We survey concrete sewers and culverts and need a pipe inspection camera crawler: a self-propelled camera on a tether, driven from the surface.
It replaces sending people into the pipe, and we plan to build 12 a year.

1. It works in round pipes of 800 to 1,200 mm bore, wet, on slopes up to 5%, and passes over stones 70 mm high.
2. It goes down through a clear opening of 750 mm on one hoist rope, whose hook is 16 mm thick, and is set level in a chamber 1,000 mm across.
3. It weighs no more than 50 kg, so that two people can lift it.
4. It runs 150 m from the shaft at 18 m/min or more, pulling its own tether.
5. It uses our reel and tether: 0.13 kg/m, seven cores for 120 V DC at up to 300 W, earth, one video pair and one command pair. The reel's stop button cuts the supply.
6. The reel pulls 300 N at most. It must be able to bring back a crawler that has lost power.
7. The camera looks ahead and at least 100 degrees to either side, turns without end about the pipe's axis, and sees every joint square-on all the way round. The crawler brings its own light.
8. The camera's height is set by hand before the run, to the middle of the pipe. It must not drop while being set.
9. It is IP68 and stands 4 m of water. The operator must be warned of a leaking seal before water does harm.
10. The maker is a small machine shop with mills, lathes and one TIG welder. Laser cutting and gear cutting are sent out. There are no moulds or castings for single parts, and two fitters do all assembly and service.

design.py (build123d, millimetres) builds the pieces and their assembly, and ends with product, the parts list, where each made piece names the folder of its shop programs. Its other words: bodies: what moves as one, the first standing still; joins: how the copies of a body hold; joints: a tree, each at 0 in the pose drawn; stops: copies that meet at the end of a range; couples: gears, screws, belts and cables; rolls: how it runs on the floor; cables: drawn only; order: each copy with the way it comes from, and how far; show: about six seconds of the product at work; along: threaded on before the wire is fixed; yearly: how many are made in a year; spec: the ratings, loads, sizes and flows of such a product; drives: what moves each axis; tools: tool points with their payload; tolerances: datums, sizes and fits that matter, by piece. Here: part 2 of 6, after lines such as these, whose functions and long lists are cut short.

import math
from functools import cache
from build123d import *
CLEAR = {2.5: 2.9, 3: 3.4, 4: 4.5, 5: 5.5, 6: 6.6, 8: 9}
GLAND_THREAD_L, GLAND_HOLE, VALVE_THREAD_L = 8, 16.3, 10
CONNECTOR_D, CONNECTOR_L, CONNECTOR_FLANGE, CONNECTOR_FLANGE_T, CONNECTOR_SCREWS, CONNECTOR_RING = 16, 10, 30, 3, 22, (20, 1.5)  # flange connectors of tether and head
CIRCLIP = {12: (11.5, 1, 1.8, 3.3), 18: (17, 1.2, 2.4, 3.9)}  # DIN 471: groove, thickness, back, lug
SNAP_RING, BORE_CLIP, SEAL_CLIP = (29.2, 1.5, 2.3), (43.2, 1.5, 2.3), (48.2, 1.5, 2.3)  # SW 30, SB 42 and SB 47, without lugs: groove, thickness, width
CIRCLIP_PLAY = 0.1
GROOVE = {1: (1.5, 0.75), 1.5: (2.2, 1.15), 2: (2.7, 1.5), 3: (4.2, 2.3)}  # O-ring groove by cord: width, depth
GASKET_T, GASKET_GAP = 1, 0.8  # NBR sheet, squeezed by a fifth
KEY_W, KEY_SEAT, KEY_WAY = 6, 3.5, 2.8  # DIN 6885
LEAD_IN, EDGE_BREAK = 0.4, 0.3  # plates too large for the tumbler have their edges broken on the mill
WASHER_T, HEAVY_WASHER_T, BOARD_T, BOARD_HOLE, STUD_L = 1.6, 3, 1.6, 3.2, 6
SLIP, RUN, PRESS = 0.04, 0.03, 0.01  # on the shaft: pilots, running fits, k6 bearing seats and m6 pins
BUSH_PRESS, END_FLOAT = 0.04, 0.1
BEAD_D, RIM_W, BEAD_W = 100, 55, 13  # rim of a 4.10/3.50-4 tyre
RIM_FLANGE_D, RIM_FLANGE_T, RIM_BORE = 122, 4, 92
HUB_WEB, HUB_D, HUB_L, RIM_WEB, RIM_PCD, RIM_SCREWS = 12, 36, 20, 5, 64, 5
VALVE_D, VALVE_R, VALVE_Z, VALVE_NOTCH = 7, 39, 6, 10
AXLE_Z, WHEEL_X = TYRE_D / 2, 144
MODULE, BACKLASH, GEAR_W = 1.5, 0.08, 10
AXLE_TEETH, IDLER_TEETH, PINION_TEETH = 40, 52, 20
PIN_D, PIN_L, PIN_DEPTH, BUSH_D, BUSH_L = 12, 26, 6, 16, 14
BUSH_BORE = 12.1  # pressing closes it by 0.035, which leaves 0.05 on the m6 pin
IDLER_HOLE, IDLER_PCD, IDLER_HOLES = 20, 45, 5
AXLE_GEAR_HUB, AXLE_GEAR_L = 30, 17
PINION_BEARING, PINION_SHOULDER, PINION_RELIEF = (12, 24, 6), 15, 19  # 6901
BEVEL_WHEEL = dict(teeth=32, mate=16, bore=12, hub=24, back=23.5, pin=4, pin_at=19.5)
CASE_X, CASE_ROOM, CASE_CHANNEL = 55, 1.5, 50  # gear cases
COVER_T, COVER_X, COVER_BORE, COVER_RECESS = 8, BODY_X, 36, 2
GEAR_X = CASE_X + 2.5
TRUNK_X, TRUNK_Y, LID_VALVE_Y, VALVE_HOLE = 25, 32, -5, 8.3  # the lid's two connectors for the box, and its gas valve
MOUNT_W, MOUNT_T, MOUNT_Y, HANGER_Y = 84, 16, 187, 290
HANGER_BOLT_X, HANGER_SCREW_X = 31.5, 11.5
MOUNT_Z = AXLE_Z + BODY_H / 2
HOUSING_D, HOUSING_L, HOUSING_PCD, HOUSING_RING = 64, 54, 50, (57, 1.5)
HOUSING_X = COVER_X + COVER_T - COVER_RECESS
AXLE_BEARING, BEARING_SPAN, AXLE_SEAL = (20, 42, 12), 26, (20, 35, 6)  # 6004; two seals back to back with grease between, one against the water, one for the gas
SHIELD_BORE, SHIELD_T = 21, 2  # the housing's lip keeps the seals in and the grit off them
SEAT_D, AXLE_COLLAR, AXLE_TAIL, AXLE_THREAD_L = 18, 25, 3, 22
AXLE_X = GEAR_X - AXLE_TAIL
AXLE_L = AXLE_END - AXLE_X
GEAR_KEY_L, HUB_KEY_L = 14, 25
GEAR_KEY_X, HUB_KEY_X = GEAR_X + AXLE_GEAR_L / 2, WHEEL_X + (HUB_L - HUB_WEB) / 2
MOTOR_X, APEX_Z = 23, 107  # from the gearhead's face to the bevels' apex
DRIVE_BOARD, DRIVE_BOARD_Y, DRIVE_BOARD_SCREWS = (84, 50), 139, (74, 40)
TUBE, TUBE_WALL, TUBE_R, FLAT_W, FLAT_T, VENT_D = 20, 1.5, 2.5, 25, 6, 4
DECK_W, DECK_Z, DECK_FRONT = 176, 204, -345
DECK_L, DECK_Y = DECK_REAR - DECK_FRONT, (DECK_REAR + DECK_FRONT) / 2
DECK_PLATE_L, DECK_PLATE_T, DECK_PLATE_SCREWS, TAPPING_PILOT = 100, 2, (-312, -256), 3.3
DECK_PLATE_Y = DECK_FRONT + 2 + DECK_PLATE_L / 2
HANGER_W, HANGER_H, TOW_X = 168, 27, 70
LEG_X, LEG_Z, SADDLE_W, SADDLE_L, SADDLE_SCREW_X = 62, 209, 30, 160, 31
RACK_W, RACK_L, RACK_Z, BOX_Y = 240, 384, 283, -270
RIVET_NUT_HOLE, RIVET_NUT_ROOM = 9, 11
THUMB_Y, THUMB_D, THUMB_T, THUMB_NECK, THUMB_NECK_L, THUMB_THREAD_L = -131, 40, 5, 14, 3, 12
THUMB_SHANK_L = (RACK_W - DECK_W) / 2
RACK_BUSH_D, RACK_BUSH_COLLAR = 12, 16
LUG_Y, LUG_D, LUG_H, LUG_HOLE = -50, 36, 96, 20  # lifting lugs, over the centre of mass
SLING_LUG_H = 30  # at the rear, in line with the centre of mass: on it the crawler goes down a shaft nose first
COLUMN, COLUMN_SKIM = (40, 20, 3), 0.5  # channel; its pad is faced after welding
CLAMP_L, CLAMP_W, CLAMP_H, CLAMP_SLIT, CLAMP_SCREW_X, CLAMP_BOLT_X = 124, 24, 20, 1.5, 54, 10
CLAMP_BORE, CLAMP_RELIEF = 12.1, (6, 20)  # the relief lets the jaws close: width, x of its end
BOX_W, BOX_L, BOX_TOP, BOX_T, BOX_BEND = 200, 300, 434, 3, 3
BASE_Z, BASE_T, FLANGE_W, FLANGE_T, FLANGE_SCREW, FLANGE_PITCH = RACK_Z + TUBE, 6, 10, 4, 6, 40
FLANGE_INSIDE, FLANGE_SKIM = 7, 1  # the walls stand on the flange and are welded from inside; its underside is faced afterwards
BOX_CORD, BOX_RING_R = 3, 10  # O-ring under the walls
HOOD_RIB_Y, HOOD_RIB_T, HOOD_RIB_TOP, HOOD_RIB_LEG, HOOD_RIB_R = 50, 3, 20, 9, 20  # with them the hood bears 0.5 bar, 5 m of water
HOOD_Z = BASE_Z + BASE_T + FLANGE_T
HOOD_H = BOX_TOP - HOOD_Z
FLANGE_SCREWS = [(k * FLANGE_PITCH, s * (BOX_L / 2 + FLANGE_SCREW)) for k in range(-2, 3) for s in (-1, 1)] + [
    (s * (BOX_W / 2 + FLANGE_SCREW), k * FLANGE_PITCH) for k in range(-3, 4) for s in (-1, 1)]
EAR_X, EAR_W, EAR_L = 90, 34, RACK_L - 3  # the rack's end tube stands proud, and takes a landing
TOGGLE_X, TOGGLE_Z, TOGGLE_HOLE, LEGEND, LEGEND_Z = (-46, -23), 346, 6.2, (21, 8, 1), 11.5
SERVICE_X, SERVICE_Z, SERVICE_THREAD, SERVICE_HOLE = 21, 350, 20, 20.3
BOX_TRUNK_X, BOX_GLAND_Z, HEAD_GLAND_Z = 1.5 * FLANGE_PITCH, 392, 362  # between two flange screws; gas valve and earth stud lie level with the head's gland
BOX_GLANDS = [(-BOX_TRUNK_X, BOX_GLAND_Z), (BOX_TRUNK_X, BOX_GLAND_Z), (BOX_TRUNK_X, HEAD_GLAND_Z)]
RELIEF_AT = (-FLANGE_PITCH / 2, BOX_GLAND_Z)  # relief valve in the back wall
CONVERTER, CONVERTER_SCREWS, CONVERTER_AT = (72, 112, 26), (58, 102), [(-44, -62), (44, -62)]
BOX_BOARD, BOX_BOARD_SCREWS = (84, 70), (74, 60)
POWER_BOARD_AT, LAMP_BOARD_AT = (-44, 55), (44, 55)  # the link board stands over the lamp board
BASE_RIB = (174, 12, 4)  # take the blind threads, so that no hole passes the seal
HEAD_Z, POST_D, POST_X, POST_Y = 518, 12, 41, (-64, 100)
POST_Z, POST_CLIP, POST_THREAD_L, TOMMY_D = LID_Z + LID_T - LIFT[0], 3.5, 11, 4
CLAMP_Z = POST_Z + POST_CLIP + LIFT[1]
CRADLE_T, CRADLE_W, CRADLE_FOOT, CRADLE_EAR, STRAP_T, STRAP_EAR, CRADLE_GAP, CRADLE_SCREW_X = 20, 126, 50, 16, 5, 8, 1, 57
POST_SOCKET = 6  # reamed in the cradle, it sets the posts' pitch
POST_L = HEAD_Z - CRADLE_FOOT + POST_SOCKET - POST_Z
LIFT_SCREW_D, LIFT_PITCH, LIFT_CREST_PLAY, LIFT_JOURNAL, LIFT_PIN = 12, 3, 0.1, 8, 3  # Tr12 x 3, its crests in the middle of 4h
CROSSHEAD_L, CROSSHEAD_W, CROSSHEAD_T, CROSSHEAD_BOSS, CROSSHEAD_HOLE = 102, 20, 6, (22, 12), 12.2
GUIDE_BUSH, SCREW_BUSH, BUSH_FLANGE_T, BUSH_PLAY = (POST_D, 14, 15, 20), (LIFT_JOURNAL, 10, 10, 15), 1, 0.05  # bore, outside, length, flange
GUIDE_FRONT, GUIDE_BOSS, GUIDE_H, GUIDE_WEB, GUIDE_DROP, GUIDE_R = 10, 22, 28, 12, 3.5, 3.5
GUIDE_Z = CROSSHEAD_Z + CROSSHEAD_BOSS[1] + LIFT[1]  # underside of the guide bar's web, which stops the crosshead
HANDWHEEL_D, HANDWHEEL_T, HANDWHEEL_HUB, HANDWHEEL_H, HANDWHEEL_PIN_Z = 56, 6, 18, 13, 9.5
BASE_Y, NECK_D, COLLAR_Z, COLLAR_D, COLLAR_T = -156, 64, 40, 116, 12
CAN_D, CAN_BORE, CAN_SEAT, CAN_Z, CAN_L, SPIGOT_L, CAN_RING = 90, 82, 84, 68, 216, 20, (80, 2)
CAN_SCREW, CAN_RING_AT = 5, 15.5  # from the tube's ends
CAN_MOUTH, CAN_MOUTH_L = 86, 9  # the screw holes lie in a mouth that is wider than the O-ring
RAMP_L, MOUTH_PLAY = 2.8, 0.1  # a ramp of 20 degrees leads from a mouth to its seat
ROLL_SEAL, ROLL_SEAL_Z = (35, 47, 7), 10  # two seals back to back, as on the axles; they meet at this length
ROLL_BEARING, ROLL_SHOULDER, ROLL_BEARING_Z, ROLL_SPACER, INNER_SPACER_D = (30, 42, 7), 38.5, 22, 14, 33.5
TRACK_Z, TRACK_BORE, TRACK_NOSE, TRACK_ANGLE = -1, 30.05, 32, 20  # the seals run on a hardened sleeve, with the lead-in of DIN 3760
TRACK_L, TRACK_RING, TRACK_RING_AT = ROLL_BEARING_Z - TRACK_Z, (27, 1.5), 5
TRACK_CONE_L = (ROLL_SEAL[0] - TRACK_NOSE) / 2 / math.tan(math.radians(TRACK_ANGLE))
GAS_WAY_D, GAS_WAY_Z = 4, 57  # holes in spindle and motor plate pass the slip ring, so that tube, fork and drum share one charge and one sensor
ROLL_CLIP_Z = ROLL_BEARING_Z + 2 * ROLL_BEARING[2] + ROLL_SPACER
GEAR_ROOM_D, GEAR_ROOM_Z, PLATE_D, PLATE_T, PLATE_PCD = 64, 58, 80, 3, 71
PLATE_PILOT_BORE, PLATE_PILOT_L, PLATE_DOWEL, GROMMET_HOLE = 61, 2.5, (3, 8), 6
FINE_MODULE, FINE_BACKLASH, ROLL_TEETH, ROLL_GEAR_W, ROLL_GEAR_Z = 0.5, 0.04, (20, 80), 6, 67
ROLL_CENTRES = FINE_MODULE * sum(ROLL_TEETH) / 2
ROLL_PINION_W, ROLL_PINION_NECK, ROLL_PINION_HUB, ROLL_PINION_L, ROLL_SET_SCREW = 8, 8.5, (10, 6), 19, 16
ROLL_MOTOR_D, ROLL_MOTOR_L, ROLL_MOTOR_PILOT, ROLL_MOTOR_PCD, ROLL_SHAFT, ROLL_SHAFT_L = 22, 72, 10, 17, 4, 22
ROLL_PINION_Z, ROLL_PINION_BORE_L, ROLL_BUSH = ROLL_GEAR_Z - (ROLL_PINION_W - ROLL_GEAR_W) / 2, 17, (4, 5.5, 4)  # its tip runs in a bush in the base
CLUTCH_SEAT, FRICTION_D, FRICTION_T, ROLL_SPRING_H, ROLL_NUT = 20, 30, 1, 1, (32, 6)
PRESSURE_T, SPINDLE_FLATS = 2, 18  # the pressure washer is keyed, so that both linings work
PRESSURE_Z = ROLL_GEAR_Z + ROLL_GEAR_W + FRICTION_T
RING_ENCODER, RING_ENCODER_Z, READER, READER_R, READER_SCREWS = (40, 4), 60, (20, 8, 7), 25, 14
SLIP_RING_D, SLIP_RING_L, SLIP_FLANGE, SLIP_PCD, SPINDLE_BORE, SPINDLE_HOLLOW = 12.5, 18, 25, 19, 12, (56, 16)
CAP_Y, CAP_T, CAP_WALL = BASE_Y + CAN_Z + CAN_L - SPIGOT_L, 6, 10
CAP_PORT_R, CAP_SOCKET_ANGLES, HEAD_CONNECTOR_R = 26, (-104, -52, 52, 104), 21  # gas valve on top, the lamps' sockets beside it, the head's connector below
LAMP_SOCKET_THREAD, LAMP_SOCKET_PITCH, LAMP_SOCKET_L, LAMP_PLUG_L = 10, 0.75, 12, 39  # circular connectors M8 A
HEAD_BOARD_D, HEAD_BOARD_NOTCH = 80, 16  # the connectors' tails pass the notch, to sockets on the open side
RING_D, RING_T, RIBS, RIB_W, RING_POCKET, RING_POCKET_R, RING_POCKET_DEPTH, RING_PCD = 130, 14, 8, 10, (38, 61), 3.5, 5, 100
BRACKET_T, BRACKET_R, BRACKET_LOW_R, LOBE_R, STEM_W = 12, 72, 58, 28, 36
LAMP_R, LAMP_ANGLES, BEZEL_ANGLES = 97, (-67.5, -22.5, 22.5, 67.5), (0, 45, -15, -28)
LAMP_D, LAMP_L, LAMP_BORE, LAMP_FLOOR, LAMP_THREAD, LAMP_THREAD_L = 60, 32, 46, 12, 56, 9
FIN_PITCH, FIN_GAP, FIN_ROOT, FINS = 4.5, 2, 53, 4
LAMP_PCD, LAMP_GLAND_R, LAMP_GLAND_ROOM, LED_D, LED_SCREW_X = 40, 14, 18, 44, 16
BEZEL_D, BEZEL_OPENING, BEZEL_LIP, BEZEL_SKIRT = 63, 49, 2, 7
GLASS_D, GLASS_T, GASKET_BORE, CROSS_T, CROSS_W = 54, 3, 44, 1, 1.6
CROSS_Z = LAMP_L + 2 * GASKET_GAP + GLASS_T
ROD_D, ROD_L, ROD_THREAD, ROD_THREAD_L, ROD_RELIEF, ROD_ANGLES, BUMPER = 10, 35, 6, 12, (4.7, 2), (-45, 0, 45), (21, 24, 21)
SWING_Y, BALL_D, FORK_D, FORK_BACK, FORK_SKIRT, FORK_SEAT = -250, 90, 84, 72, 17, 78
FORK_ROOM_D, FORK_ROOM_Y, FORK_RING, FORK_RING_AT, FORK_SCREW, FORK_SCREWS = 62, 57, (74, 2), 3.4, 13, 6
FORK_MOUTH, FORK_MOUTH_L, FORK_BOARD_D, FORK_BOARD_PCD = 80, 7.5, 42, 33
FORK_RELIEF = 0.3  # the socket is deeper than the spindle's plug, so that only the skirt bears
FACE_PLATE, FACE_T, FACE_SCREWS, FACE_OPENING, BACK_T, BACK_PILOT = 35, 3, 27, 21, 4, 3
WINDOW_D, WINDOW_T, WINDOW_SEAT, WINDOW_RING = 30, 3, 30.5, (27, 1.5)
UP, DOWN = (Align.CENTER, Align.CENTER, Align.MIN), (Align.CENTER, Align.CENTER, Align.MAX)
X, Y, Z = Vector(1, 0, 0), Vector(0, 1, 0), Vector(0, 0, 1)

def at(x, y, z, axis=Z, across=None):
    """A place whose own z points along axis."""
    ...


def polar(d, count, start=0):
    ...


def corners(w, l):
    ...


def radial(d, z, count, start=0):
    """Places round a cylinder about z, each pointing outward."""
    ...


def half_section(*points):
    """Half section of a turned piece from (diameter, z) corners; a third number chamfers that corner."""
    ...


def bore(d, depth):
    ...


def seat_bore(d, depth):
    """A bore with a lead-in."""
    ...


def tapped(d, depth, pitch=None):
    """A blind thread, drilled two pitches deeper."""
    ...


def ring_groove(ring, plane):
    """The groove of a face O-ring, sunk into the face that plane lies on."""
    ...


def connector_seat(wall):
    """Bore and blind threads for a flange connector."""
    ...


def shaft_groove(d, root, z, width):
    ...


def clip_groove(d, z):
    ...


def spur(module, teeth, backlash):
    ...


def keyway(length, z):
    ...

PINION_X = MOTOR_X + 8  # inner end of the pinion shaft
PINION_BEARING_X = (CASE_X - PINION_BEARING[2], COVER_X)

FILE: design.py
def pinion_section():
    d, z = PINION_BEARING[0], lambda x: x - PINION_X
    tip, end = MODULE * (PINION_TEETH + 2), z(COVER_X + PINION_BEARING[2])
    half = half_section((0, 0), (d - RUN, 0, 0.5), (d - RUN, z(PINION_BEARING_X[0])), (d + PRESS, z(PINION_BEARING_X[0])), (d + PRESS, z(CASE_X)),
                        (PINION_SHOULDER, z(CASE_X)), (PINION_SHOULDER, z(GEAR_X)), (tip, z(GEAR_X)), (tip, z(GEAR_X + GEAR_W)),
                        (PINION_SHOULDER, z(GEAR_X + GEAR_W)), (PINION_SHOULDER, z(COVER_X)), (d + PRESS, z(COVER_X)), (d + PRESS, end, 0.5), (0, end))
    with BuildSketch(Plane.XZ) as section:
        add(Plane.XZ.to_local_coords(half))
        fillet([section.vertices().sort_by_distance((PINION_SHOULDER / 2, z(x), 0))[0] for x in (GEAR_X, GEAR_X + GEAR_W)], 1)
    return section.sketch


@cache
def make_pinion_shaft():
    with BuildPart() as shaft:
        revolve(pinion_section(), Axis.Z)
        with BuildSketch(Plane.XY.offset(GEAR_X - PINION_X)):
            Circle(MODULE * PINION_TEETH)
            add(spur(MODULE, PINION_TEETH, BACKLASH), mode=Mode.SUBTRACT)
        extrude(amount=GEAR_W, mode=Mode.SUBTRACT)
        with Locations(at(0, PINION_BEARING[0] / 2, MOTOR_X + BEVEL_WHEEL["pin_at"] - PINION_X, Y)):
            bore(BEVEL_WHEEL["pin"], PINION_BEARING[0])
    return shaft.part


@cache
def make_idler():
    with BuildPart() as gear:
        extrude(spur(MODULE, IDLER_TEETH, BACKLASH), GEAR_W)
        revolve(half_section((0, 0), (BUSH_D + 1, 0), (BUSH_D, 0.5), (BUSH_D, GEAR_W - 0.5), (BUSH_D + 1, GEAR_W), (0, GEAR_W)), Axis.Z, mode=Mode.SUBTRACT)
        with Locations((0, 0, GEAR_W)), PolarLocations(IDLER_PCD / 2, IDLER_HOLES):
            bore(IDLER_HOLE, GEAR_W)
    return gear.part


@cache
def make_idler_bush():
    outside = BUSH_D + BUSH_PRESS
    with BuildPart() as bush:
        revolve(half_section((BUSH_BORE, 0, 0.4), (outside, 0, 0.4), (outside, BUSH_L, 0.4), (BUSH_BORE, BUSH_L, 0.4)), Axis.Z)
    return bush.part


@cache
def make_axle_gear():
    with BuildPart() as gear:
        extrude(spur(MODULE, AXLE_TEETH, BACKLASH), GEAR_W)
        revolve(half_section((0, GEAR_W), (AXLE_GEAR_HUB, GEAR_W), (AXLE_GEAR_HUB, AXLE_GEAR_L, 0.5), (0, AXLE_GEAR_L)), Axis.Z)
        revolve(half_section((0, 0), (SEAT_D, 0), (SEAT_D, AXLE_GEAR_L - 0.5), (SEAT_D + 1, AXLE_GEAR_L), (0, AXLE_GEAR_L)), Axis.Z, mode=Mode.SUBTRACT)
        keyway(AXLE_GEAR_L, 0)
    return gear.part


@cache
def make_axle():
    z = lambda x: x - AXLE_X
    seat, journal, width = SEAT_D - RUN, AXLE_BEARING[0] + PRESS, AXLE_BEARING[2]
    gear, hub = z(GEAR_X + AXLE_GEAR_L), z(WHEEL_X - HUB_WEB)
    with BuildPart() as axle:
        revolve(half_section((0, 0), (seat, 0, 0.3), (seat, gear), (journal, gear, 0.3), (journal, z(HOUSING_X + width)), (AXLE_COLLAR, z(HOUSING_X + width)),
                             (AXLE_COLLAR, z(HOUSING_X + BEARING_SPAN)), (journal, z(HOUSING_X + BEARING_SPAN)), (journal, hub, 0.3), (seat, hub),
                             (seat, AXLE_L, 0.8), (0, AXLE_L)), Axis.Z)
        clip_groove(SEAT_D, AXLE_TAIL - CIRCLIP[SEAT_D][1] - CIRCLIP_PLAY)
        for x, length in ((GEAR_KEY_X, GEAR_KEY_L), (HUB_KEY_X, HUB_KEY_L)):
            with BuildSketch(Plane(at(SEAT_D / 2 - KEY_SEAT, 0, z(x), X, Z))):
                SlotOverall(length, KEY_W)
            extrude(amount=KEY_W, mode=Mode.SUBTRACT)
        with Locations((0, 0, AXLE_L)):
            tapped(8, AXLE_THREAD_L)
    return axle.part


@cache
def make_axle_housing():
    d, seat, seal, shoulder = HOUSING_D - SLIP, AXLE_BEARING[1], AXLE_SEAL[1], BEARING_SPAN + AXLE_BEARING[2] + END_FLOAT
    with BuildPart() as housing:
        revolve(half_section((seat, 0, 0.5), (d, 0, 0.4), (d, HOUSING_L, 3), (SHIELD_BORE, HOUSING_L), (SHIELD_BORE, HOUSING_L - SHIELD_T),
                             (seal, HOUSING_L - SHIELD_T), (seal, shoulder, 0.7), (seat, shoulder)), Axis.Z)
        ring_groove(HOUSING_RING, Plane(at(0, 0, 0, -Z)))
        with Locations(at(0, 0, 0, -Z)), PolarLocations(HOUSING_PCD / 2, 4, 45):
            tapped(4, 11.5)
    return housing.part


def rim_half(way):
    """Bead seat and flange of one half of the split rim, from the web outward."""
    edge, seat = way * RIM_W / 2, BEAD_D
    outer = edge + way * RIM_FLANGE_T
    return [(RIM_BORE, outer, 1), (RIM_FLANGE_D, outer, 1), (RIM_FLANGE_D, edge, 1), (seat, edge), (seat, 0, 1)]


@cache
def make_wheel_hub():
    with BuildPart() as hub:
        revolve(half_section((SEAT_D, -HUB_WEB, 0.3), (RIM_BORE, -HUB_WEB), *rim_half(-1), (HUB_D - SLIP, 0), (HUB_D - SLIP, HUB_L, 1), (SEAT_D, HUB_L, 0.3)), Axis.Z)
        keyway(HUB_WEB + HUB_L, -HUB_WEB)
        with PolarLocations(RIM_PCD / 2, RIM_SCREWS, 180 / RIM_SCREWS):
            bore(6, HUB_WEB)
    return hub.part


@cache
def make_outer_rim():
    with BuildPart() as rim:
        revolve(half_section((HUB_D, 0, 0.5), (HUB_D, RIM_WEB), (RIM_BORE, RIM_WEB), *rim_half(1)), Axis.Z)
        with Locations((0, 0, RIM_WEB)), PolarLocations(RIM_PCD / 2, RIM_SCREWS, 180 / RIM_SCREWS):
            bore(CLEAR[6], RIM_WEB)
        with BuildSketch():  # notch for the valve
            SlotCenterPoint((BEAD_D / 2, 0), (VALVE_R, 0), VALVE_NOTCH)
        extrude(amount=VALVE_Z + VALVE_NOTCH / 2, mode=Mode.SUBTRACT)
    return rim.part


# ---- Carrier
def square_tube(length, mitred=False):
    """Along x; the mitres face -y."""
    with BuildPart() as tube:
        with BuildSketch(Plane.YZ):
            RectangleRounded(TUBE, TUBE, TUBE_R)
            RectangleRounded(TUBE - 2 * TUBE_WALL, TUBE - 2 * TUBE_WALL, TUBE_R - TUBE_WALL, mode=Mode.SUBTRACT)
        extrude(amount=length / 2, both=True)
        if mitred:
            with BuildSketch():
                Trapezoid(length + 2 * TUBE, 3 * TUBE, 45, rotation=180)
            extrude(amount=TUBE, both=True, mode=Mode.INTERSECT)
    return tube.part


@cache
def make_deck_rail():
    with BuildPart() as rail:
        add(square_tube(DECK_L, True))
        with Locations(*[(y - DECK_Y, 0, TUBE / 2) for y in DECK_PLATE_SCREWS]):
            bore(TAPPING_PILOT, TUBE)  # through both walls, which also vents the frame
    return rail.part


@cache
def make_deck_end():
    with BuildPart() as end:
        add(square_tube(DECK_W, True))
    return end.part


@cache
def make_deck_cross():
    with BuildPart() as cross:
        add(square_tube(DECK_W - 2 * TUBE))
        with Locations(at(0, -TUBE / 2, 0, -Y)):
            bore(VENT_D, TUBE / 2)
    return cross.part


@cache
def make_rack_rail():
    with BuildPart() as rail:
        add(square_tube(RACK_L, True))
        with Locations(at(THUMB_Y - BOX_Y, TUBE / 2, 0, Y)):
            bore(RACK_BUSH_D, TUBE)
    return rail.part


@cache
def make_rack_end():
    with BuildPart() as end:
        add(square_tube(RACK_W, True))
        with Locations((-EAR_X, 0, TUBE / 2), (EAR_X, 0, TUBE / 2)):
            bore(RIVET_NUT_HOLE, TUBE / 2)
    return end.part


@cache
def make_rack_cross():
    with BuildPart() as cross:
        add(square_tube(RACK_W - 2 * TUBE))
        with Locations(*[at(s * SADDLE_SCREW_X, 0, -TUBE / 2, -Z) for s in (-1, 1)]):
            bore(RIVET_NUT_HOLE, TUBE / 2)
    return cross.part


@cache
def make_rack_bush():
    gap, d = THUMB_SHANK_L - TUBE - FLAT_T, RACK_BUSH_D - 0.1
    with BuildPart() as bush:
        revolve(half_section((CLEAR[6], -gap), (RACK_BUSH_COLLAR, -gap, 0.5), (RACK_BUSH_COLLAR, 0), (d, 0), (d, TUBE, 0.5), (CLEAR[6], TUBE)), Axis.Z)
    return bush.part


@cache
def make_thumb_screw():
    top = THUMB_NECK_L + THUMB_T
    with BuildPart() as screw:
        revolve(half_section((0, -THUMB_SHANK_L), (6, -THUMB_SHANK_L, 0.7), (6, 0), (THUMB_NECK, 0), (THUMB_NECK, THUMB_NECK_L),
                             (THUMB_D, THUMB_NECK_L, 0.5), (THUMB_D, top, 0.5), (0, top)), Axis.Z)
    return screw.part


LEG_L, STANCHION_L = RACK_Z - FLAT_T - LEG_Z, RACK_Z + TUBE - DECK_Z
COLUMN_L, FRONT_COLUMN_L = (top - DECK_Z - TUBE for top in (CLAMP_Z + CLAMP_H, GUIDE_Z + GUIDE_WEB))
COLUMN_PAD = CLAMP_H + 2


@cache
def make_leg():
    with BuildPart() as leg:
        Box(FLAT_W, FLAT_T, LEG_L, align=UP)
    return leg.part


@cache
def make_saddle():
    with BuildPart() as saddle:
        Box(SADDLE_L, SADDLE_W, FLAT_T)
        with Locations((-SADDLE_SCREW_X, 0), (SADDLE_SCREW_X, 0)):
            Hole(RIVET_NUT_ROOM / 2)
    return saddle.part


@cache
def make_stanchion():
    with BuildPart() as bar:
        Box(FLAT_W, FLAT_T, STANCHION_L, align=UP)
        with Locations(at(0, FLAT_T / 2, STANCHION_L - TUBE / 2, Y)):
            bore(6, FLAT_T)
    return bar.part


def hanger(tow):
    with BuildPart() as plate:
        with BuildSketch():
            with Locations((0, DECK_Z - MOUNT_Z - MOUNT_T / 2 - HANGER_H / 2)):
                RectangleRounded(HANGER_W, HANGER_H, 2)
            with Locations(*[(s * x, 0) for x in (HANGER_BOLT_X, *tow) for s in (-1, 1)]):
                Circle(CLEAR[8] / 2, mode=Mode.SUBTRACT)
            with Locations((-HANGER_SCREW_X, 0), (HANGER_SCREW_X, 0)):
                Circle(6 / 2, mode=Mode.SUBTRACT)
        extrude(amount=FLAT_T)
    return plate.part


@cache
def make_front_hanger():
    return hanger(())


@cache
def make_rear_hanger():
    return hanger((TOW_X,))


def lug(width, height):
    with BuildPart() as plate:
        with BuildSketch():
            Rectangle(width, height, align=(Align.CENTER, Align.MAX))
            Circle(LUG_D / 2)
            Circle(LUG_HOLE / 2, mode=Mode.SUBTRACT)
        extrude(amount=FLAT_T)
    return plate.part


@cache
def make_lifting_lug():
    return lug(FLAT_W, LUG_H)


@cache
def make_sling_lug():
    return lug(TUBE, SLING_LUG_H)


def channel(length, bar):
    """Its top lies flush with that of the bar that it carries."""
    w, h, wall = COLUMN
    with BuildPart() as column:
        with BuildSketch():
            Rectangle(w, h, align=(Align.CENTER, Align.MIN))
            with Locations((0, wall)):
                Rectangle(w - 2 * wall, h, align=(Align.CENTER, Align.MIN), mode=Mode.SUBTRACT)
        extrude(amount=length)
        with Locations((0, 0, length)):
            Box(w, 2 * COLUMN_SKIM, COLUMN_PAD, align=DOWN, mode=Mode.SUBTRACT)
        with Locations(*[at(s * CLAMP_BOLT_X, 0, length - bar / 2, -Y) for s in (-1, 1)]):
            bore(CLEAR[6], wall)
    return column.part


@cache
def make_column():
    return channel(COLUMN_L, CLAMP_H)


@cache
def make_front_column():
    return channel(FRONT_COLUMN_L, GUIDE_WEB)


@cache
def make_deck_plate():
    with BuildPart() as plate:
        with BuildSketch():
            RectangleRounded(DECK_W - 2, DECK_PLATE_L, 2)
            with Locations(*[(s * (DECK_W - TUBE) / 2, y - DECK_PLATE_Y) for y in DECK_PLATE_SCREWS for s in (-1, 1)]):
                Circle(CLEAR[4] / 2, mode=Mode.SUBTRACT)
        extrude(amount=DECK_PLATE_T)
    return plate.part


@cache
def make_clamp_bar():
    with BuildPart() as bar:
        with BuildSketch():
            RectangleRounded(CLAMP_L, CLAMP_W, 2)
            with Locations((-CLAMP_L / 2, 0), (CLAMP_L / 2, 0)):
                Rectangle(CLAMP_L - 2 * POST_X, CLAMP_SLIT, mode=Mode.SUBTRACT)
            for s in (-1, 1):
                SlotCenterPoint((s * (POST_X + CLAMP_RELIEF[1]) / 2, 0), (s * POST_X, 0), CLAMP_RELIEF[0], mode=Mode.SUBTRACT)
        extrude(amount=CLAMP_H / 2, both=True)
        with Locations((-POST_X, 0, CLAMP_H / 2), (POST_X, 0, CLAMP_H / 2)):
            seat_bore(CLAMP_BORE, CLAMP_H)
        with Locations(*[at(s * CLAMP_SCREW_X, CLAMP_W / 2, 0, Y) for s in (-1, 1)]):
            bore(CLEAR[6], CLAMP_W / 2)
            bore(6, CLAMP_W)
        with Locations(*[at(s * CLAMP_BOLT_X, CLAMP_W / 2, 0, Y) for s in (-1, 1)]):
            bore(CLEAR[6], CLAMP_W)
        with Locations((0, 0, CLAMP_H / 2)):  # for the head cable's clip
            tapped(5, 10)
    return bar.part


def guide_outline():
    """Seen from the front: two long bosses, and a web that is cut down for the handwheel and up for the crosshead."""
    with BuildSketch() as outline:
        with Locations((0, -GUIDE_DROP)):
            Rectangle(2 * POST_X + GUIDE_BOSS, GUIDE_H, align=(Align.CENTER, Align.MIN))
        with Locations((0, GUIDE_WEB)):
            RectangleRounded(2 * POST_X - GUIDE_BOSS, 2 * GUIDE_H, GUIDE_R, align=(Align.CENTER, Align.MIN), mode=Mode.SUBTRACT)
        RectangleRounded(CROSSHEAD_BOSS[0] + 3 * GUIDE_R, GUIDE_H, GUIDE_R, align=(Align.CENTER, Align.MAX), mode=Mode.SUBTRACT)
    return outline.sketch


@cache
def make_guide_bar():
    with BuildPart() as bar:
        with BuildSketch(Plane.XZ.offset(GUIDE_FRONT)):
            add(guide_outline())
        extrude(amount=-CLAMP_W)
        for s in (-1, 1):
            with Locations((s * POST_X, 0, GUIDE_H - GUIDE_DROP), at(s * POST_X, 0, -GUIDE_DROP, -Z)):
                seat_bore(GUIDE_BUSH[1], GUIDE_H)
        with Locations((0, 0, GUIDE_WEB)):
            seat_bore(SCREW_BUSH[1], GUIDE_WEB)
        with Locations(*[at(s * CLAMP_BOLT_X, -GUIDE_FRONT, GUIDE_WEB / 2, -Y) for s in (-1, 1)]):
            bore(CLEAR[6], CLAMP_W)
    return bar.part


@cache
def make_crosshead():
    """The lift's nut; it lies between two circlips on each front post."""
    with BuildPart() as nut:
        with BuildSketch():
            SlotOverall(CROSSHEAD_L, CROSSHEAD_W)
        extrude(amount=CROSSHEAD_T)
        Box(CROSSHEAD_BOSS[0], CROSSHEAD_W, CROSSHEAD_BOSS[1], align=UP)
        Hole(LIFT_SCREW_D / 2)
        with Locations((-POST_X, 0), (POST_X, 0)):
            Hole(CROSSHEAD_HOLE / 2)
    return nut.part


@cache
def make_handwheel():
    with BuildPart() as wheel:
        revolve(half_section((LIFT_JOURNAL, 0, 0.3), (HANDWHEEL_D, 0, 0.5), (HANDWHEEL_D, HANDWHEEL_T, 0.5), (HANDWHEEL_HUB, HANDWHEEL_T),
                             (HANDWHEEL_HUB, HANDWHEEL_H, 0.5), (LIFT_JOURNAL, HANDWHEEL_H)), Axis.Z)
        with Locations(at(0, HANDWHEEL_HUB / 2, HANDWHEEL_PIN_Z, Y)):
            bore(LIFT_PIN, HANDWHEEL_HUB)
    return wheel.part


# ---- Box
def hood_side():
    with BuildSketch() as side:
        Rectangle(BOX_L, HOOD_H, align=(Align.CENTER, Align.MIN))
        fillet(side.vertices().group_by(Axis.Y)[-1], BOX_BEND + BOX_T)
    return side.sketch


@cache
def make_box_wrap():
    with BuildPart() as wrap:
        with BuildSketch(Plane.YZ):
            add(hood_side())
            RectangleRounded(BOX_L - 2 * BOX_T, 2 * (HOOD_H - BOX_T), BOX_BEND, mode=Mode.SUBTRACT)
        extrude(amount=BOX_W / 2 - BOX_T, both=True)
        with Locations(*[at(x, -BOX_L / 2, TOGGLE_Z - HOOD_Z, -Y) for x in TOGGLE_X]):
            bore(TOGGLE_HOLE, BOX_T)
        with Locations(at(SERVICE_X, -BOX_L / 2, SERVICE_Z - HOOD_Z, -Y)):
            bore(SERVICE_HOLE, BOX_T)
        with Locations(*[at(x, BOX_L / 2, z - HOOD_Z, Y) for x, z in (*BOX_GLANDS, RELIEF_AT)]):
            bore(GLAND_HOLE, BOX_T)
        with Locations(at(-BOX_TRUNK_X, BOX_L / 2, HEAD_GLAND_Z - HOOD_Z, Y)):
            bore(VALVE_HOLE, BOX_T)
    return wrap.part


@cache
def make_box_side():
    with BuildPart() as side:
        extrude(hood_side(), BOX_T)
    return side.part


@cache
def make_box_rib():
    w, h = BOX_W - 2 * BOX_T, HOOD_H - BOX_T
    with BuildPart() as rib:
        with BuildSketch() as outline:
            Rectangle(w, h, align=(Align.CENTER, Align.MIN))
            chamfer(outline.vertices().group_by(Axis.Y)[-1], 2 * BOX_T)  # clears the corner welds
            RectangleRounded(w - 2 * HOOD_RIB_LEG, 2 * (h - HOOD_RIB_TOP), HOOD_RIB_R, mode=Mode.SUBTRACT)
        extrude(amount=HOOD_RIB_T)
    return rib.part


def box_rim():
    with BuildSketch() as rim:
        RectangleRounded(BOX_W + 2 * FLANGE_W, BOX_L + 2 * FLANGE_W, 4)
    return rim.sketch


@cache
def make_box_flange():
    with BuildPart() as flange:
        with BuildSketch():
            add(box_rim())
            RectangleRounded(BOX_W - 2 * FLANGE_INSIDE, BOX_L - 2 * FLANGE_INSIDE, FLANGE_INSIDE, mode=Mode.SUBTRACT)
            with Locations(*FLANGE_SCREWS):
                Circle(CLEAR[3] / 2, mode=Mode.SUBTRACT)
        extrude(amount=FLANGE_T)
    return flange.part


def box_ring_line(aside=0):
    """What the middle line of the box's O-ring encloses, or a line so far outside it."""
    with BuildSketch() as area:
        RectangleRounded(BOX_W - BOX_T + 2 * aside, BOX_L - BOX_T + 2 * aside, BOX_RING_R + aside)
    return area.sketch


CONVERTER_HOLES = [(a + x, b + y) for a, b in CONVERTER_AT for x, y in corners(*CONVERTER_SCREWS)]
BOX_BOARD_HOLES = [(a + x, b + y) for a, b in (POWER_BOARD_AT, LAMP_BOARD_AT) for x, y in corners(*BOX_BOARD_SCREWS)]
EAR_HOLES = corners(2 * EAR_X, RACK_L - TUBE)
EARTH_HOLE = (0, CONVERTER_AT[0][1] + CONVERTER_SCREWS[1] / 2)


@cache
def make_box_base():
    width, depth = GROOVE[BOX_CORD]
    with BuildPart() as base:
        with BuildSketch():
            add(box_rim())
            with Locations((-EAR_X, 0), (EAR_X, 0)):
                RectangleRounded(EAR_W, EAR_L, 3)
            with Locations(*EAR_HOLES):
                Circle(RIVET_NUT_ROOM / 2, mode=Mode.SUBTRACT)
            with Locations(*FLANGE_SCREWS):
                Circle(3 / 2, mode=Mode.SUBTRACT)
        extrude(amount=BASE_T)
        with BuildSketch(Plane.XY.offset(BASE_T)):
            with Locations(*[(0, y) for y in sorted({y for x, y in CONVERTER_HOLES + BOX_BOARD_HOLES})]):
                SlotOverall(*BASE_RIB[:2])
        extrude(amount=BASE_RIB[2])
        with BuildSketch(Plane.XY.offset(BASE_T)):
            add(box_ring_line(width / 2))
            add(box_ring_line(-width / 2), mode=Mode.SUBTRACT)
        extrude(amount=-depth, mode=Mode.SUBTRACT)
        with Locations(*[(x, y, BASE_T + BASE_RIB[2]) for x, y in (*BOX_BOARD_HOLES, EARTH_HOLE)]):
            tapped(3, 7)
        with Locations(*[(x, y, BASE_T + BASE_RIB[2]) for x, y in CONVERTER_HOLES]):
            tapped(4, 6.5)
    return base.part


@cache
def make_legend_plate():
    with BuildPart() as plate:
        with BuildSketch():
            RectangleRounded(*LEGEND[:2], 1)
        extrude(amount=LEGEND[2])
    return plate.part


def bare_board(size, screws):
    with BuildPart() as board:
        with BuildSketch():
            RectangleRounded(*size, 3)
            with GridLocations(*screws, 2, 2):
                Circle(BOARD_HOLE / 2, mode=Mode.SUBTRACT)
        extrude(amount=BOARD_T)
    return board.part


@cache
def make_drive_board():
    return bare_board(DRIVE_BOARD, DRIVE_BOARD_SCREWS)


@cache
def make_power_board():
    return bare_board(BOX_BOARD, BOX_BOARD_SCREWS)


@cache
def make_lamp_board():
    return bare_board(BOX_BOARD, BOX_BOARD_SCREWS)


@cache
def make_link_board():
    return bare_board(BOX_BOARD, BOX_BOARD_SCREWS)


@cache
def make_head_board():
    with BuildPart() as board:
        with BuildSketch():
            Circle(HEAD_BOARD_D / 2)
            SlotCenterPoint((0, HEAD_BOARD_D / 2), (0, HEAD_CONNECTOR_R + 3), HEAD_BOARD_NOTCH, mode=Mode.SUBTRACT)
            with PolarLocations(PLATE_PCD / 2, 4, 45):
                Circle(BOARD_HOLE / 2, mode=Mode.SUBTRACT)
        extrude(amount=BOARD_T)
    return board.part


@cache
def make_fork_board():
    with BuildPart() as board:
        with BuildSketch():
            Circle(FORK_BOARD_D / 2)
            with PolarLocations(FORK_BOARD_PCD / 2, 2):
                Circle(BOARD_HOLE / 2, mode=Mode.SUBTRACT)
        extrude(amount=BOARD_T)
    return board.part


# ---- Posts, cradles and camera tube
@cache
def make_post():
    d, top = POST_D - SLIP, POST_L + POST_THREAD_L
    with BuildPart() as post:
        revolve(half_section((0, 0), (d, 0, 0.8), (d, POST_L, 0.3), (8, POST_L), (8, top, 0.9), (0, top)), Axis.Z)
        shaft_groove(8, 6.2, POST_L, 2.5)  # thread relief
        clip_groove(POST_D, POST_CLIP - CIRCLIP[POST_D][1] - CIRCLIP_PLAY)
        clip_groove(POST_D, POST_CLIP + CROSSHEAD_T)
        with Locations(at(POST_D / 2, 0, POST_L - POST_SOCKET - POST_D, X)):
            bore(TOMMY_D, POST_D)  # for a tommy bar
    return post.part


@cache
def make_cradle():
    split = -CRADLE_GAP / 2
    with BuildPart() as cradle:
        with BuildSketch() as outline:
            with Locations((0, split)):
                Rectangle(CRADLE_W, CRADLE_EAR, align=(Align.CENTER, Align.MAX))
                Rectangle(2 * CRADLE_FOOT, CRADLE_FOOT + split, align=(Align.CENTER, Align.MAX))
            fillet([v for v in outline.vertices() if abs(v.X) == CRADLE_FOOT and v.Y == split - CRADLE_EAR], 5.5)
            Circle(CAN_D / 2, mode=Mode.SUBTRACT)
        extrude(amount=CRADLE_T / 2, both=True)
        with Locations(*[at(s * POST_X, -CRADLE_FOOT, 0, -Y) for s in (-1, 1)]):
            seat_bore(POST_D, POST_SOCKET)
            tapped(8, POST_SOCKET + POST_THREAD_L + 2)
        with Locations(*[at(s * CRADLE_SCREW_X, split, 0, Y) for s in (-1, 1)]):
            tapped(5, 12.5)
    return cradle.part


@cache
def make_strap():
    split = CRADLE_GAP / 2
    with BuildPart() as strap:
        with BuildSketch() as outline:
            Circle(CAN_D / 2 + STRAP_T)
            Rectangle(CRADLE_W, 2 * (split + STRAP_EAR))
            fillet([v for v in outline.vertices() if abs(v.X) < CRADLE_W / 2 and v.Y > 0], 3.5)
            Circle(CAN_D / 2, mode=Mode.SUBTRACT)
            with Locations((0, split)):
                Rectangle(CRADLE_W, CAN_D, align=(Align.CENTER, Align.MAX), mode=Mode.SUBTRACT)
        extrude(amount=CRADLE_T / 2, both=True)
        with Locations(*[at(s * CRADLE_SCREW_X, split + STRAP_EAR, 0, Y) for s in (-1, 1)]):
            bore(CLEAR[5], STRAP_EAR)
    return strap.part


@cache
def make_camera_tube():
    seat = SPIGOT_L + 1
    end = [(CAN_BORE, seat), (CAN_SEAT, seat), (CAN_SEAT, CAN_MOUTH_L + RAMP_L), (CAN_MOUTH, CAN_MOUTH_L), (CAN_MOUTH, 0, 0.4), (CAN_D, 0, 0.3)]
    with BuildPart() as tube:
        revolve(half_section(*end, *((d, CAN_L - z, *edge) for d, z, *edge in end[::-1])), Axis.Z)
        with Locations(*radial(CAN_D, CAN_SCREW, 4), *radial(CAN_D, CAN_L - CAN_SCREW, 4)):
            bore(CLEAR[4], CAN_D - CAN_SEAT)
    return tube.part


def spigot(shoulder, way, play=SLIP):
    """Corners of a spigot that closes the camera tube, from its shoulder to its tip."""
    land, seat, step = CAN_MOUTH - MOUTH_PLAY, CAN_SEAT - play, shoulder + way * CAN_MOUTH_L
    return [(CAN_D, shoulder, 0.3), (land, shoulder), (land, step, 0.4), (seat, step), (seat, shoulder + way * SPIGOT_L, 0.8)]


def spigot_seal(z, screws):
    """Groove and radial screw holes of such a spigot."""
    width, depth = GROOVE[CAN_RING[1]]
    shaft_groove(CAN_SEAT, CAN_SEAT - 2 * depth, z - width / 2, width)
    with Locations(*radial(CAN_MOUTH, screws, 4)):
        tapped(4, 7.2)

@cache
def make_head_base():
    neck, end, seals = NECK_D - SLIP, CAN_Z + SPIGOT_L, ROLL_SEAL_Z + ROLL_SEAL[2]
    seal, seat, back = ROLL_SEAL[1], ROLL_BEARING[1], COLLAR_Z + COLLAR_T
    with BuildPart() as base:
        revolve(half_section((seal, 0, 0.5), (neck, 0, 1), (neck, COLLAR_Z), (COLLAR_D, COLLAR_Z, 0.5), (COLLAR_D, back, 0.5), (CAN_D, back), *spigot(CAN_Z, 1),
                             (GEAR_ROOM_D, end, 0.5), (GEAR_ROOM_D, GEAR_ROOM_Z), (seat, GEAR_ROOM_Z, 0.3),
                             (seat, ROLL_BEARING_Z), (ROLL_SHOULDER, ROLL_BEARING_Z), (ROLL_SHOULDER, seals), (seal, seals)), Axis.Z)
        for (groove, thickness, _), z in ((SEAL_CLIP, ROLL_SEAL_Z - ROLL_SEAL[2]), (BORE_CLIP, ROLL_CLIP_Z + BORE_CLIP[1] + CIRCLIP_PLAY)):
            with Locations((0, 0, z)):
                bore(groove, thickness + CIRCLIP_PLAY)
        spigot_seal(CAN_Z + CAN_RING_AT, CAN_Z + CAN_SCREW)
        with Locations((0, 0, back)), PolarLocations(RING_PCD / 2, RIBS, 180 / RIBS):
            bore(CLEAR[5], COLLAR_T)
        with Locations((0, 0, end)), PolarLocations(PLATE_PCD / 2, 4, 45):
            tapped(3, 6)
        with Locations((PLATE_PCD / 2, 0, end)):
            seat_bore(PLATE_DOWEL[0], PLATE_DOWEL[1] - PLATE_T + 1)
        with Locations(*[(s * READER_SCREWS / 2, READER_R, GEAR_ROOM_Z) for s in (-1, 1)]):
            tapped(2.5, 6)
        with Locations((0, -ROLL_CENTRES, GEAR_ROOM_Z)):
            seat_bore(ROLL_BUSH[1], ROLL_BUSH[2] + 0.5)
    return base.part


CAP_PORTS = [Rot(0, 0, a) * Pos(0, -CAP_PORT_R) for a in CAP_SOCKET_ANGLES]


@cache
def make_end_cap():
    end = SPIGOT_L + CAP_T
    with BuildPart() as cap:
        revolve(half_section((GEAR_ROOM_D, 0, 0.5), *spigot(SPIGOT_L, -1, MOUTH_PLAY)[::-1], (CAN_D, end, 1.5), (0, end), (0, end - CAP_WALL), (GEAR_ROOM_D, end - CAP_WALL)), Axis.Z)
        spigot_seal(SPIGOT_L - CAN_RING_AT, SPIGOT_L - CAN_SCREW)
        with Locations((0, 0, end)):
            with Locations((0, HEAD_CONNECTOR_R)):
                connector_seat(CAP_WALL)
            with Locations(*CAP_PORTS):
                bore(LAMP_SOCKET_THREAD, CAP_WALL)  # M10 x 0.75
            with Locations((0, -CAP_PORT_R)):
                bore(8, CAP_WALL)  # M8 x 1
        ring_groove(CONNECTOR_RING, Plane(at(0, HEAD_CONNECTOR_R, end)))
        with Locations(at(0, 0, 0, -Z)), PolarLocations(PLATE_PCD / 2, 4, 45):
            tapped(3, 7)
    return cap.part


@cache
def make_bearing_spacer():
    d = ROLL_BEARING[1] - 0.1
    with BuildPart() as spacer:
        revolve(half_section((ROLL_SHOULDER, 0), (d, 0, 0.3), (d, ROLL_SPACER, 0.3), (ROLL_SHOULDER, ROLL_SPACER)), Axis.Z)
    return spacer.part


@cache
def make_inner_spacer():
    """With it a sleeve on the rear inner ring backs both bearings while the spindle is pressed in."""
    inside = ROLL_BEARING[0] + 0.2
    with BuildPart() as spacer:
        revolve(half_section((inside, 0, 0.4), (INNER_SPACER_D, 0), (INNER_SPACER_D, ROLL_SPACER), (inside, ROLL_SPACER, 0.4)), Axis.Z)
    return spacer.part


@cache
def make_pressure_washer():
    with BuildSketch() as hole:
        Circle((CLUTCH_SEAT + 0.2) / 2)
        Rectangle(SPINDLE_FLATS + 0.2, FRICTION_D, mode=Mode.INTERSECT)
    with BuildPart() as washer:
        Cylinder(FRICTION_D / 2, PRESSURE_T, align=UP)
        extrude(hole.sketch, PRESSURE_T, mode=Mode.SUBTRACT)
    return washer.part


@cache
def make_motor_plate():
    """Its pilot sets the gears' centre distance, and a dowel clocks it."""
    pilot = GEAR_ROOM_D - SLIP
    with BuildPart() as plate:
        revolve(half_section((0, 0), (PLATE_PILOT_BORE, 0), (PLATE_PILOT_BORE, -PLATE_PILOT_L), (pilot, -PLATE_PILOT_L, 0.4), (pilot, 0), (PLATE_D, 0),
                             (PLATE_D, PLATE_T), (0, PLATE_T)), Axis.Z)
        Hole((SLIP_RING_D + 0.3) / 2)
        with PolarLocations(PLATE_PCD / 2, 4, 45):
            Hole(CLEAR[3] / 2)
        with Locations((PLATE_PCD / 2, 0)):
            Hole((PLATE_DOWEL[0] + SLIP) / 2)
        with PolarLocations(SLIP_PCD / 2, 2):
            Hole(2.5 / 2)
        with Locations((0, READER_R)):
            Hole(GROMMET_HOLE / 2)
        with PolarLocations(READER_R, 2):
            Hole(GAS_WAY_D / 2)
        with Locations((0, -ROLL_CENTRES)):
            Hole(ROLL_MOTOR_PILOT / 2)
            with PolarLocations(ROLL_MOTOR_PCD / 2, 2):
                Hole(CLEAR[2.5] / 2)
    return plate.part


@cache
def make_roll_gear():
    with BuildPart() as gear:
        extrude(spur(FINE_MODULE, ROLL_TEETH[1], FINE_BACKLASH), ROLL_GEAR_W)
        Hole(CLUTCH_SEAT / 2)
    return gear.part


@cache
def make_roll_pinion():
    hub, collar = ROLL_PINION_HUB[0], ROLL_PINION_L - ROLL_PINION_HUB[1]
    journal, shoulder, tip = ROLL_BUSH[0] - RUN, GEAR_ROOM_Z + 0.5 - ROLL_PINION_Z, GEAR_ROOM_Z - ROLL_BUSH[2] - ROLL_PINION_Z
    with BuildPart() as pinion:
        extrude(spur(FINE_MODULE, ROLL_TEETH[0], FINE_BACKLASH), ROLL_PINION_W)
        revolve(half_section((0, tip), (journal, tip, 0.4), (journal, shoulder), (ROLL_PINION_NECK, shoulder, 0.5), (ROLL_PINION_NECK, collar), (hub, collar),
                             (hub, ROLL_PINION_L, 0.3), (0, ROLL_PINION_L)), Axis.Z)
        with Locations((0, 0, ROLL_PINION_L)):
            bore(ROLL_SHAFT, ROLL_PINION_BORE_L)
        with Locations(at(hub / 2, 0, ROLL_SET_SCREW, X)):
            bore(3, hub / 2)
    return pinion.part


SPINDLE_Y = SWING_Y + FORK_BACK
SPINDLE_NUT_Z = PRESSURE_Z + PRESSURE_T + ROLL_SPRING_H
SPINDLE_L = BASE_Y - SPINDLE_Y + SPINDLE_NUT_Z + ROLL_NUT[1] + 2


@cache
def make_spindle():
    z = lambda behind_base: BASE_Y - SPINDLE_Y + behind_base
    plug, land, step = FORK_SEAT - MOUTH_PLAY, FORK_MOUTH - MOUTH_PLAY, FORK_SKIRT - FORK_MOUTH_L
    journal, tail, seat, shoulder = ROLL_BEARING[0] + PRESS, ROLL_BEARING[0] - SLIP, CLUTCH_SEAT - RUN, z(ROLL_GEAR_Z - FRICTION_T)
    width, depth = GROOVE[FORK_RING[1]]
    with BuildPart() as spindle:
        revolve(half_section((70, 0), (plug, 0, 0.7), (plug, step), (land, step, 0.4), (land, FORK_SKIRT), (FORK_D, FORK_SKIRT), (FORK_D, z(TRACK_Z), 1.5),
                             (journal, z(TRACK_Z)), (journal, z(ROLL_CLIP_Z + 3)), (tail, z(ROLL_CLIP_Z + 4)),
                             (tail, shoulder, 0.5), (seat, shoulder), (seat, SPINDLE_L, 0.7), (SPINDLE_BORE, SPINDLE_L, 0.5),
                             (SPINDLE_BORE, SPINDLE_HOLLOW[1]), SPINDLE_HOLLOW, (SPINDLE_HOLLOW[0], 8), (70, 5)), Axis.Z)  # hollow front, for the slack of the slip ring's lead
        shaft_groove(FORK_SEAT, FORK_SEAT - 2 * depth, FORK_RING_AT - width / 2, width)
        width, depth = GROOVE[TRACK_RING[1]]
        shaft_groove(journal, TRACK_BORE - 2 * depth, z(TRACK_Z + TRACK_RING_AT) - width / 2, width)
        shaft_groove(journal, SNAP_RING[0], z(ROLL_CLIP_Z), SNAP_RING[1] + CIRCLIP_PLAY)
        with Locations(*radial(tail, z(GAS_WAY_Z), 2)):
            bore(GAS_WAY_D, tail / 2)
        with Locations(*radial(SPINDLE_FLATS, z(PRESSURE_Z - FRICTION_T / 2), 2)):
            Box(CLUTCH_SEAT, SPINDLE_L, CLUTCH_SEAT, align=(Align.CENTER, Align.MIN, Align.MIN), mode=Mode.SUBTRACT)
        with Locations(*radial(FORK_MOUTH, FORK_SCREW, FORK_SCREWS)):
            tapped(3, 7)
    return spindle.part


@cache
def make_seal_sleeve():
    """Its cone opens the seals' lips as the spindle goes in, and its nose is the front bearing's shoulder."""
    d, mouth = ROLL_SEAL[0], TRACK_BORE + TRACK_RING[1]
    with BuildPart() as sleeve:
        revolve(half_section((TRACK_BORE, TRACK_RING[1]), (mouth, 0), (d, 0, 0.3), (d, TRACK_L - TRACK_CONE_L), (TRACK_NOSE, TRACK_L), (TRACK_BORE, TRACK_L)), Axis.Z)
    return sleeve.part


# ---- Ring and lamps
@cache
def make_ring():
    inner, outer = RING_POCKET
    with BuildPart() as ring:
        revolve(half_section((NECK_D, 0, 0.5), (RING_D, 0, 0.5), (RING_D, RING_T, 1.5), (NECK_D, RING_T, 1)), Axis.Z)
        with BuildSketch(Plane.XY.offset(RING_T)) as pockets:
            Circle(outer)
            Circle(inner, mode=Mode.SUBTRACT)
            with PolarLocations(RING_PCD / 2, RIBS):
                Rectangle(RING_D / 3, RIB_W, mode=Mode.SUBTRACT)
            fillet(pockets.vertices(), RING_POCKET_R)
        extrude(amount=-RING_POCKET_DEPTH, mode=Mode.SUBTRACT)
        with PolarLocations(RING_PCD / 2, RIBS, 180 / RIBS):
            Hole(CLEAR[5] / 2)
    return ring.part


LAMP_PLACES = [Rot(0, 0, -a) * Pos(0, LAMP_R) for a in LAMP_ANGLES]
ROD_PLACES = [Rot(0, 0, -a) * at(0, BRACKET_R, -BRACKET_T / 2, Y) for a in ROD_ANGLES]


def bracket_outline():
    with BuildSketch() as outline:
        Circle(BRACKET_R)
        with Locations((0, BRACKET_R / 4)):
            Rectangle(2 * BRACKET_R, 2 * BRACKET_R, align=(Align.CENTER, Align.MAX), mode=Mode.SUBTRACT)
        Circle(BRACKET_LOW_R)
        with Locations(*LAMP_PLACES):
            Circle(LOBE_R)
            Rectangle(STEM_W, LAMP_R - BRACKET_LOW_R + 5, align=(Align.CENTER, Align.MAX))
        with Locations(*[p * Pos(0, -LAMP_GLAND_R) for p in LAMP_PLACES]):
            Circle(LAMP_GLAND_ROOM / 2, mode=Mode.SUBTRACT)
        Circle(CAN_D / 2 + 0.3, mode=Mode.SUBTRACT)
    return outline.sketch


@cache
def make_lamp_bracket():
    with BuildPart() as bracket:
        extrude(bracket_outline(), -BRACKET_T)
        with PolarLocations(RING_PCD / 2, RIBS, 180 / RIBS):
            bore(5, BRACKET_T)
        with Locations(*LAMP_PLACES), PolarLocations(LAMP_PCD / 2, 3, 90):
            bore(CLEAR[4], BRACKET_T)
        with Locations(*[p * Pos(0, 0, 0.5) for p in ROD_PLACES]):
            tapped(ROD_THREAD, ROD_THREAD_L + 2.5)
    return bracket.part


@cache
def make_guard_rod():
    d, top, (root, relief) = ROD_THREAD, ROD_L + ROD_THREAD_L, ROD_RELIEF
    with BuildPart() as rod:
        revolve(half_section((0, -ROD_THREAD_L), (d, -ROD_THREAD_L, 0.7), (d, 0), (ROD_D, 0), (ROD_D, ROD_L), (d, ROD_L), (d, top, 0.7), (0, top)), Axis.Z)
        shaft_groove(d, root, -relief, relief)
        shaft_groove(d, root, ROD_L, relief)
    return rod.part


@cache
def make_bumper():
    with BuildPart() as bumper:
        with BuildSketch():
            RectangleRounded(*BUMPER[:2], 1.5)
        extrude(amount=BUMPER[2])
        chamfer(bumper.edges().group_by(Axis.Z)[-1], 1)
        with Locations(at(0, 0, 0, -Z)):
            tapped(ROD_THREAD, ROD_THREAD_L + 2)
    return bumper.part


@cache
def make_lamp_body():
    shoulder = LAMP_L - LAMP_THREAD_L
    with BuildPart() as lamp:
        revolve(half_section((0, 0), (LAMP_D, 0, 1), (LAMP_D, shoulder - 1), (LAMP_THREAD, shoulder - 1), (LAMP_THREAD, LAMP_L, 0.7), (LAMP_BORE, LAMP_L, 0.3),
                             (LAMP_BORE, LAMP_FLOOR), (0, LAMP_FLOOR)), Axis.Z)
        shaft_groove(LAMP_THREAD, LAMP_THREAD - 1.6, shoulder - 1, 2)  # thread relief
        for k in range(FINS):
            shaft_groove(LAMP_D, FIN_ROOT, 3.5 + k * FIN_PITCH, FIN_GAP)
        with Locations(at(0, -LAMP_GLAND_R, 0, -Z)):
            bore(12, LAMP_FLOOR)  # M12 x 1.5
        with Locations(*[at(x, y, 0, -Z) for x, y in polar(LAMP_PCD, 3, 90)]):
            tapped(4, 9.1)
        with Locations((-LED_SCREW_X, 0, LAMP_FLOOR), (LED_SCREW_X, 0, LAMP_FLOOR)):
            tapped(3, 5.5)
    return lamp.part


BEZEL_DEPTH = BEZEL_SKIRT + CROSS_Z + CROSS_T - LAMP_L


@cache
def make_lamp_bezel():
    top, core = BEZEL_DEPTH + BEZEL_LIP, LAMP_THREAD - 1
    with BuildPart() as bezel:
        revolve(half_section((LAMP_THREAD, 0, 0.3), (BEZEL_D, 0, 0.5), (BEZEL_D, top, 1.5), (BEZEL_OPENING, top, 1), (BEZEL_OPENING, BEZEL_DEPTH),
                             (core, BEZEL_DEPTH), (core, BEZEL_SKIRT + 2), (LAMP_THREAD, BEZEL_SKIRT + 2)), Axis.Z)
    return bezel.part


@cache
def make_lamp_cross():
    with BuildPart() as cross:
        with BuildSketch():
            Circle(GLASS_D / 2)
            Circle(GASKET_BORE / 2 + 1, mode=Mode.SUBTRACT)
            Rectangle(BEZEL_OPENING, CROSS_W)
            Rectangle(CROSS_W, BEZEL_OPENING)
        extrude(amount=CROSS_T)
    return cross.part


def flat_ring(inside, outside, thickness):
    with BuildPart() as ring:
        with BuildSketch():
            Circle(outside / 2)
            Circle(inside / 2, mode=Mode.SUBTRACT)
        extrude(amount=thickness)
    return ring.part


@cache
def make_lamp_gasket():
    return flat_ring(GASKET_BORE, GLASS_D, GASKET_T)


@cache
def make_window_gasket():
    return flat_ring(FACE_OPENING + 1, WINDOW_D, GASKET_T)


# ---- Fork and drum
def fork_section():
    r, neck, floor, end = BALL_D / 2, FORK_D / 2, FORK_BACK - FORK_RELIEF, FORK_BACK + FORK_SKIRT
    with BuildSketch() as half:
        with BuildLine():
            waist = (neck, math.sqrt(r**2 - neck**2))
            RadiusArc((0, -r), waist, -r)
            Polyline(waist, (neck, end), (FORK_MOUTH / 2 + LEAD_IN, end), (FORK_MOUTH / 2, end - LEAD_IN), (FORK_MOUTH / 2, end - FORK_MOUTH_L),
                     (FORK_SEAT / 2, end - FORK_MOUTH_L - RAMP_L), (FORK_SEAT / 2, floor), (FORK_ROOM_D / 2, floor), (FORK_ROOM_D / 2, FORK_ROOM_Y), (0, FORK_ROOM_Y), (0, -r))
        make_face()
    return half.sketch
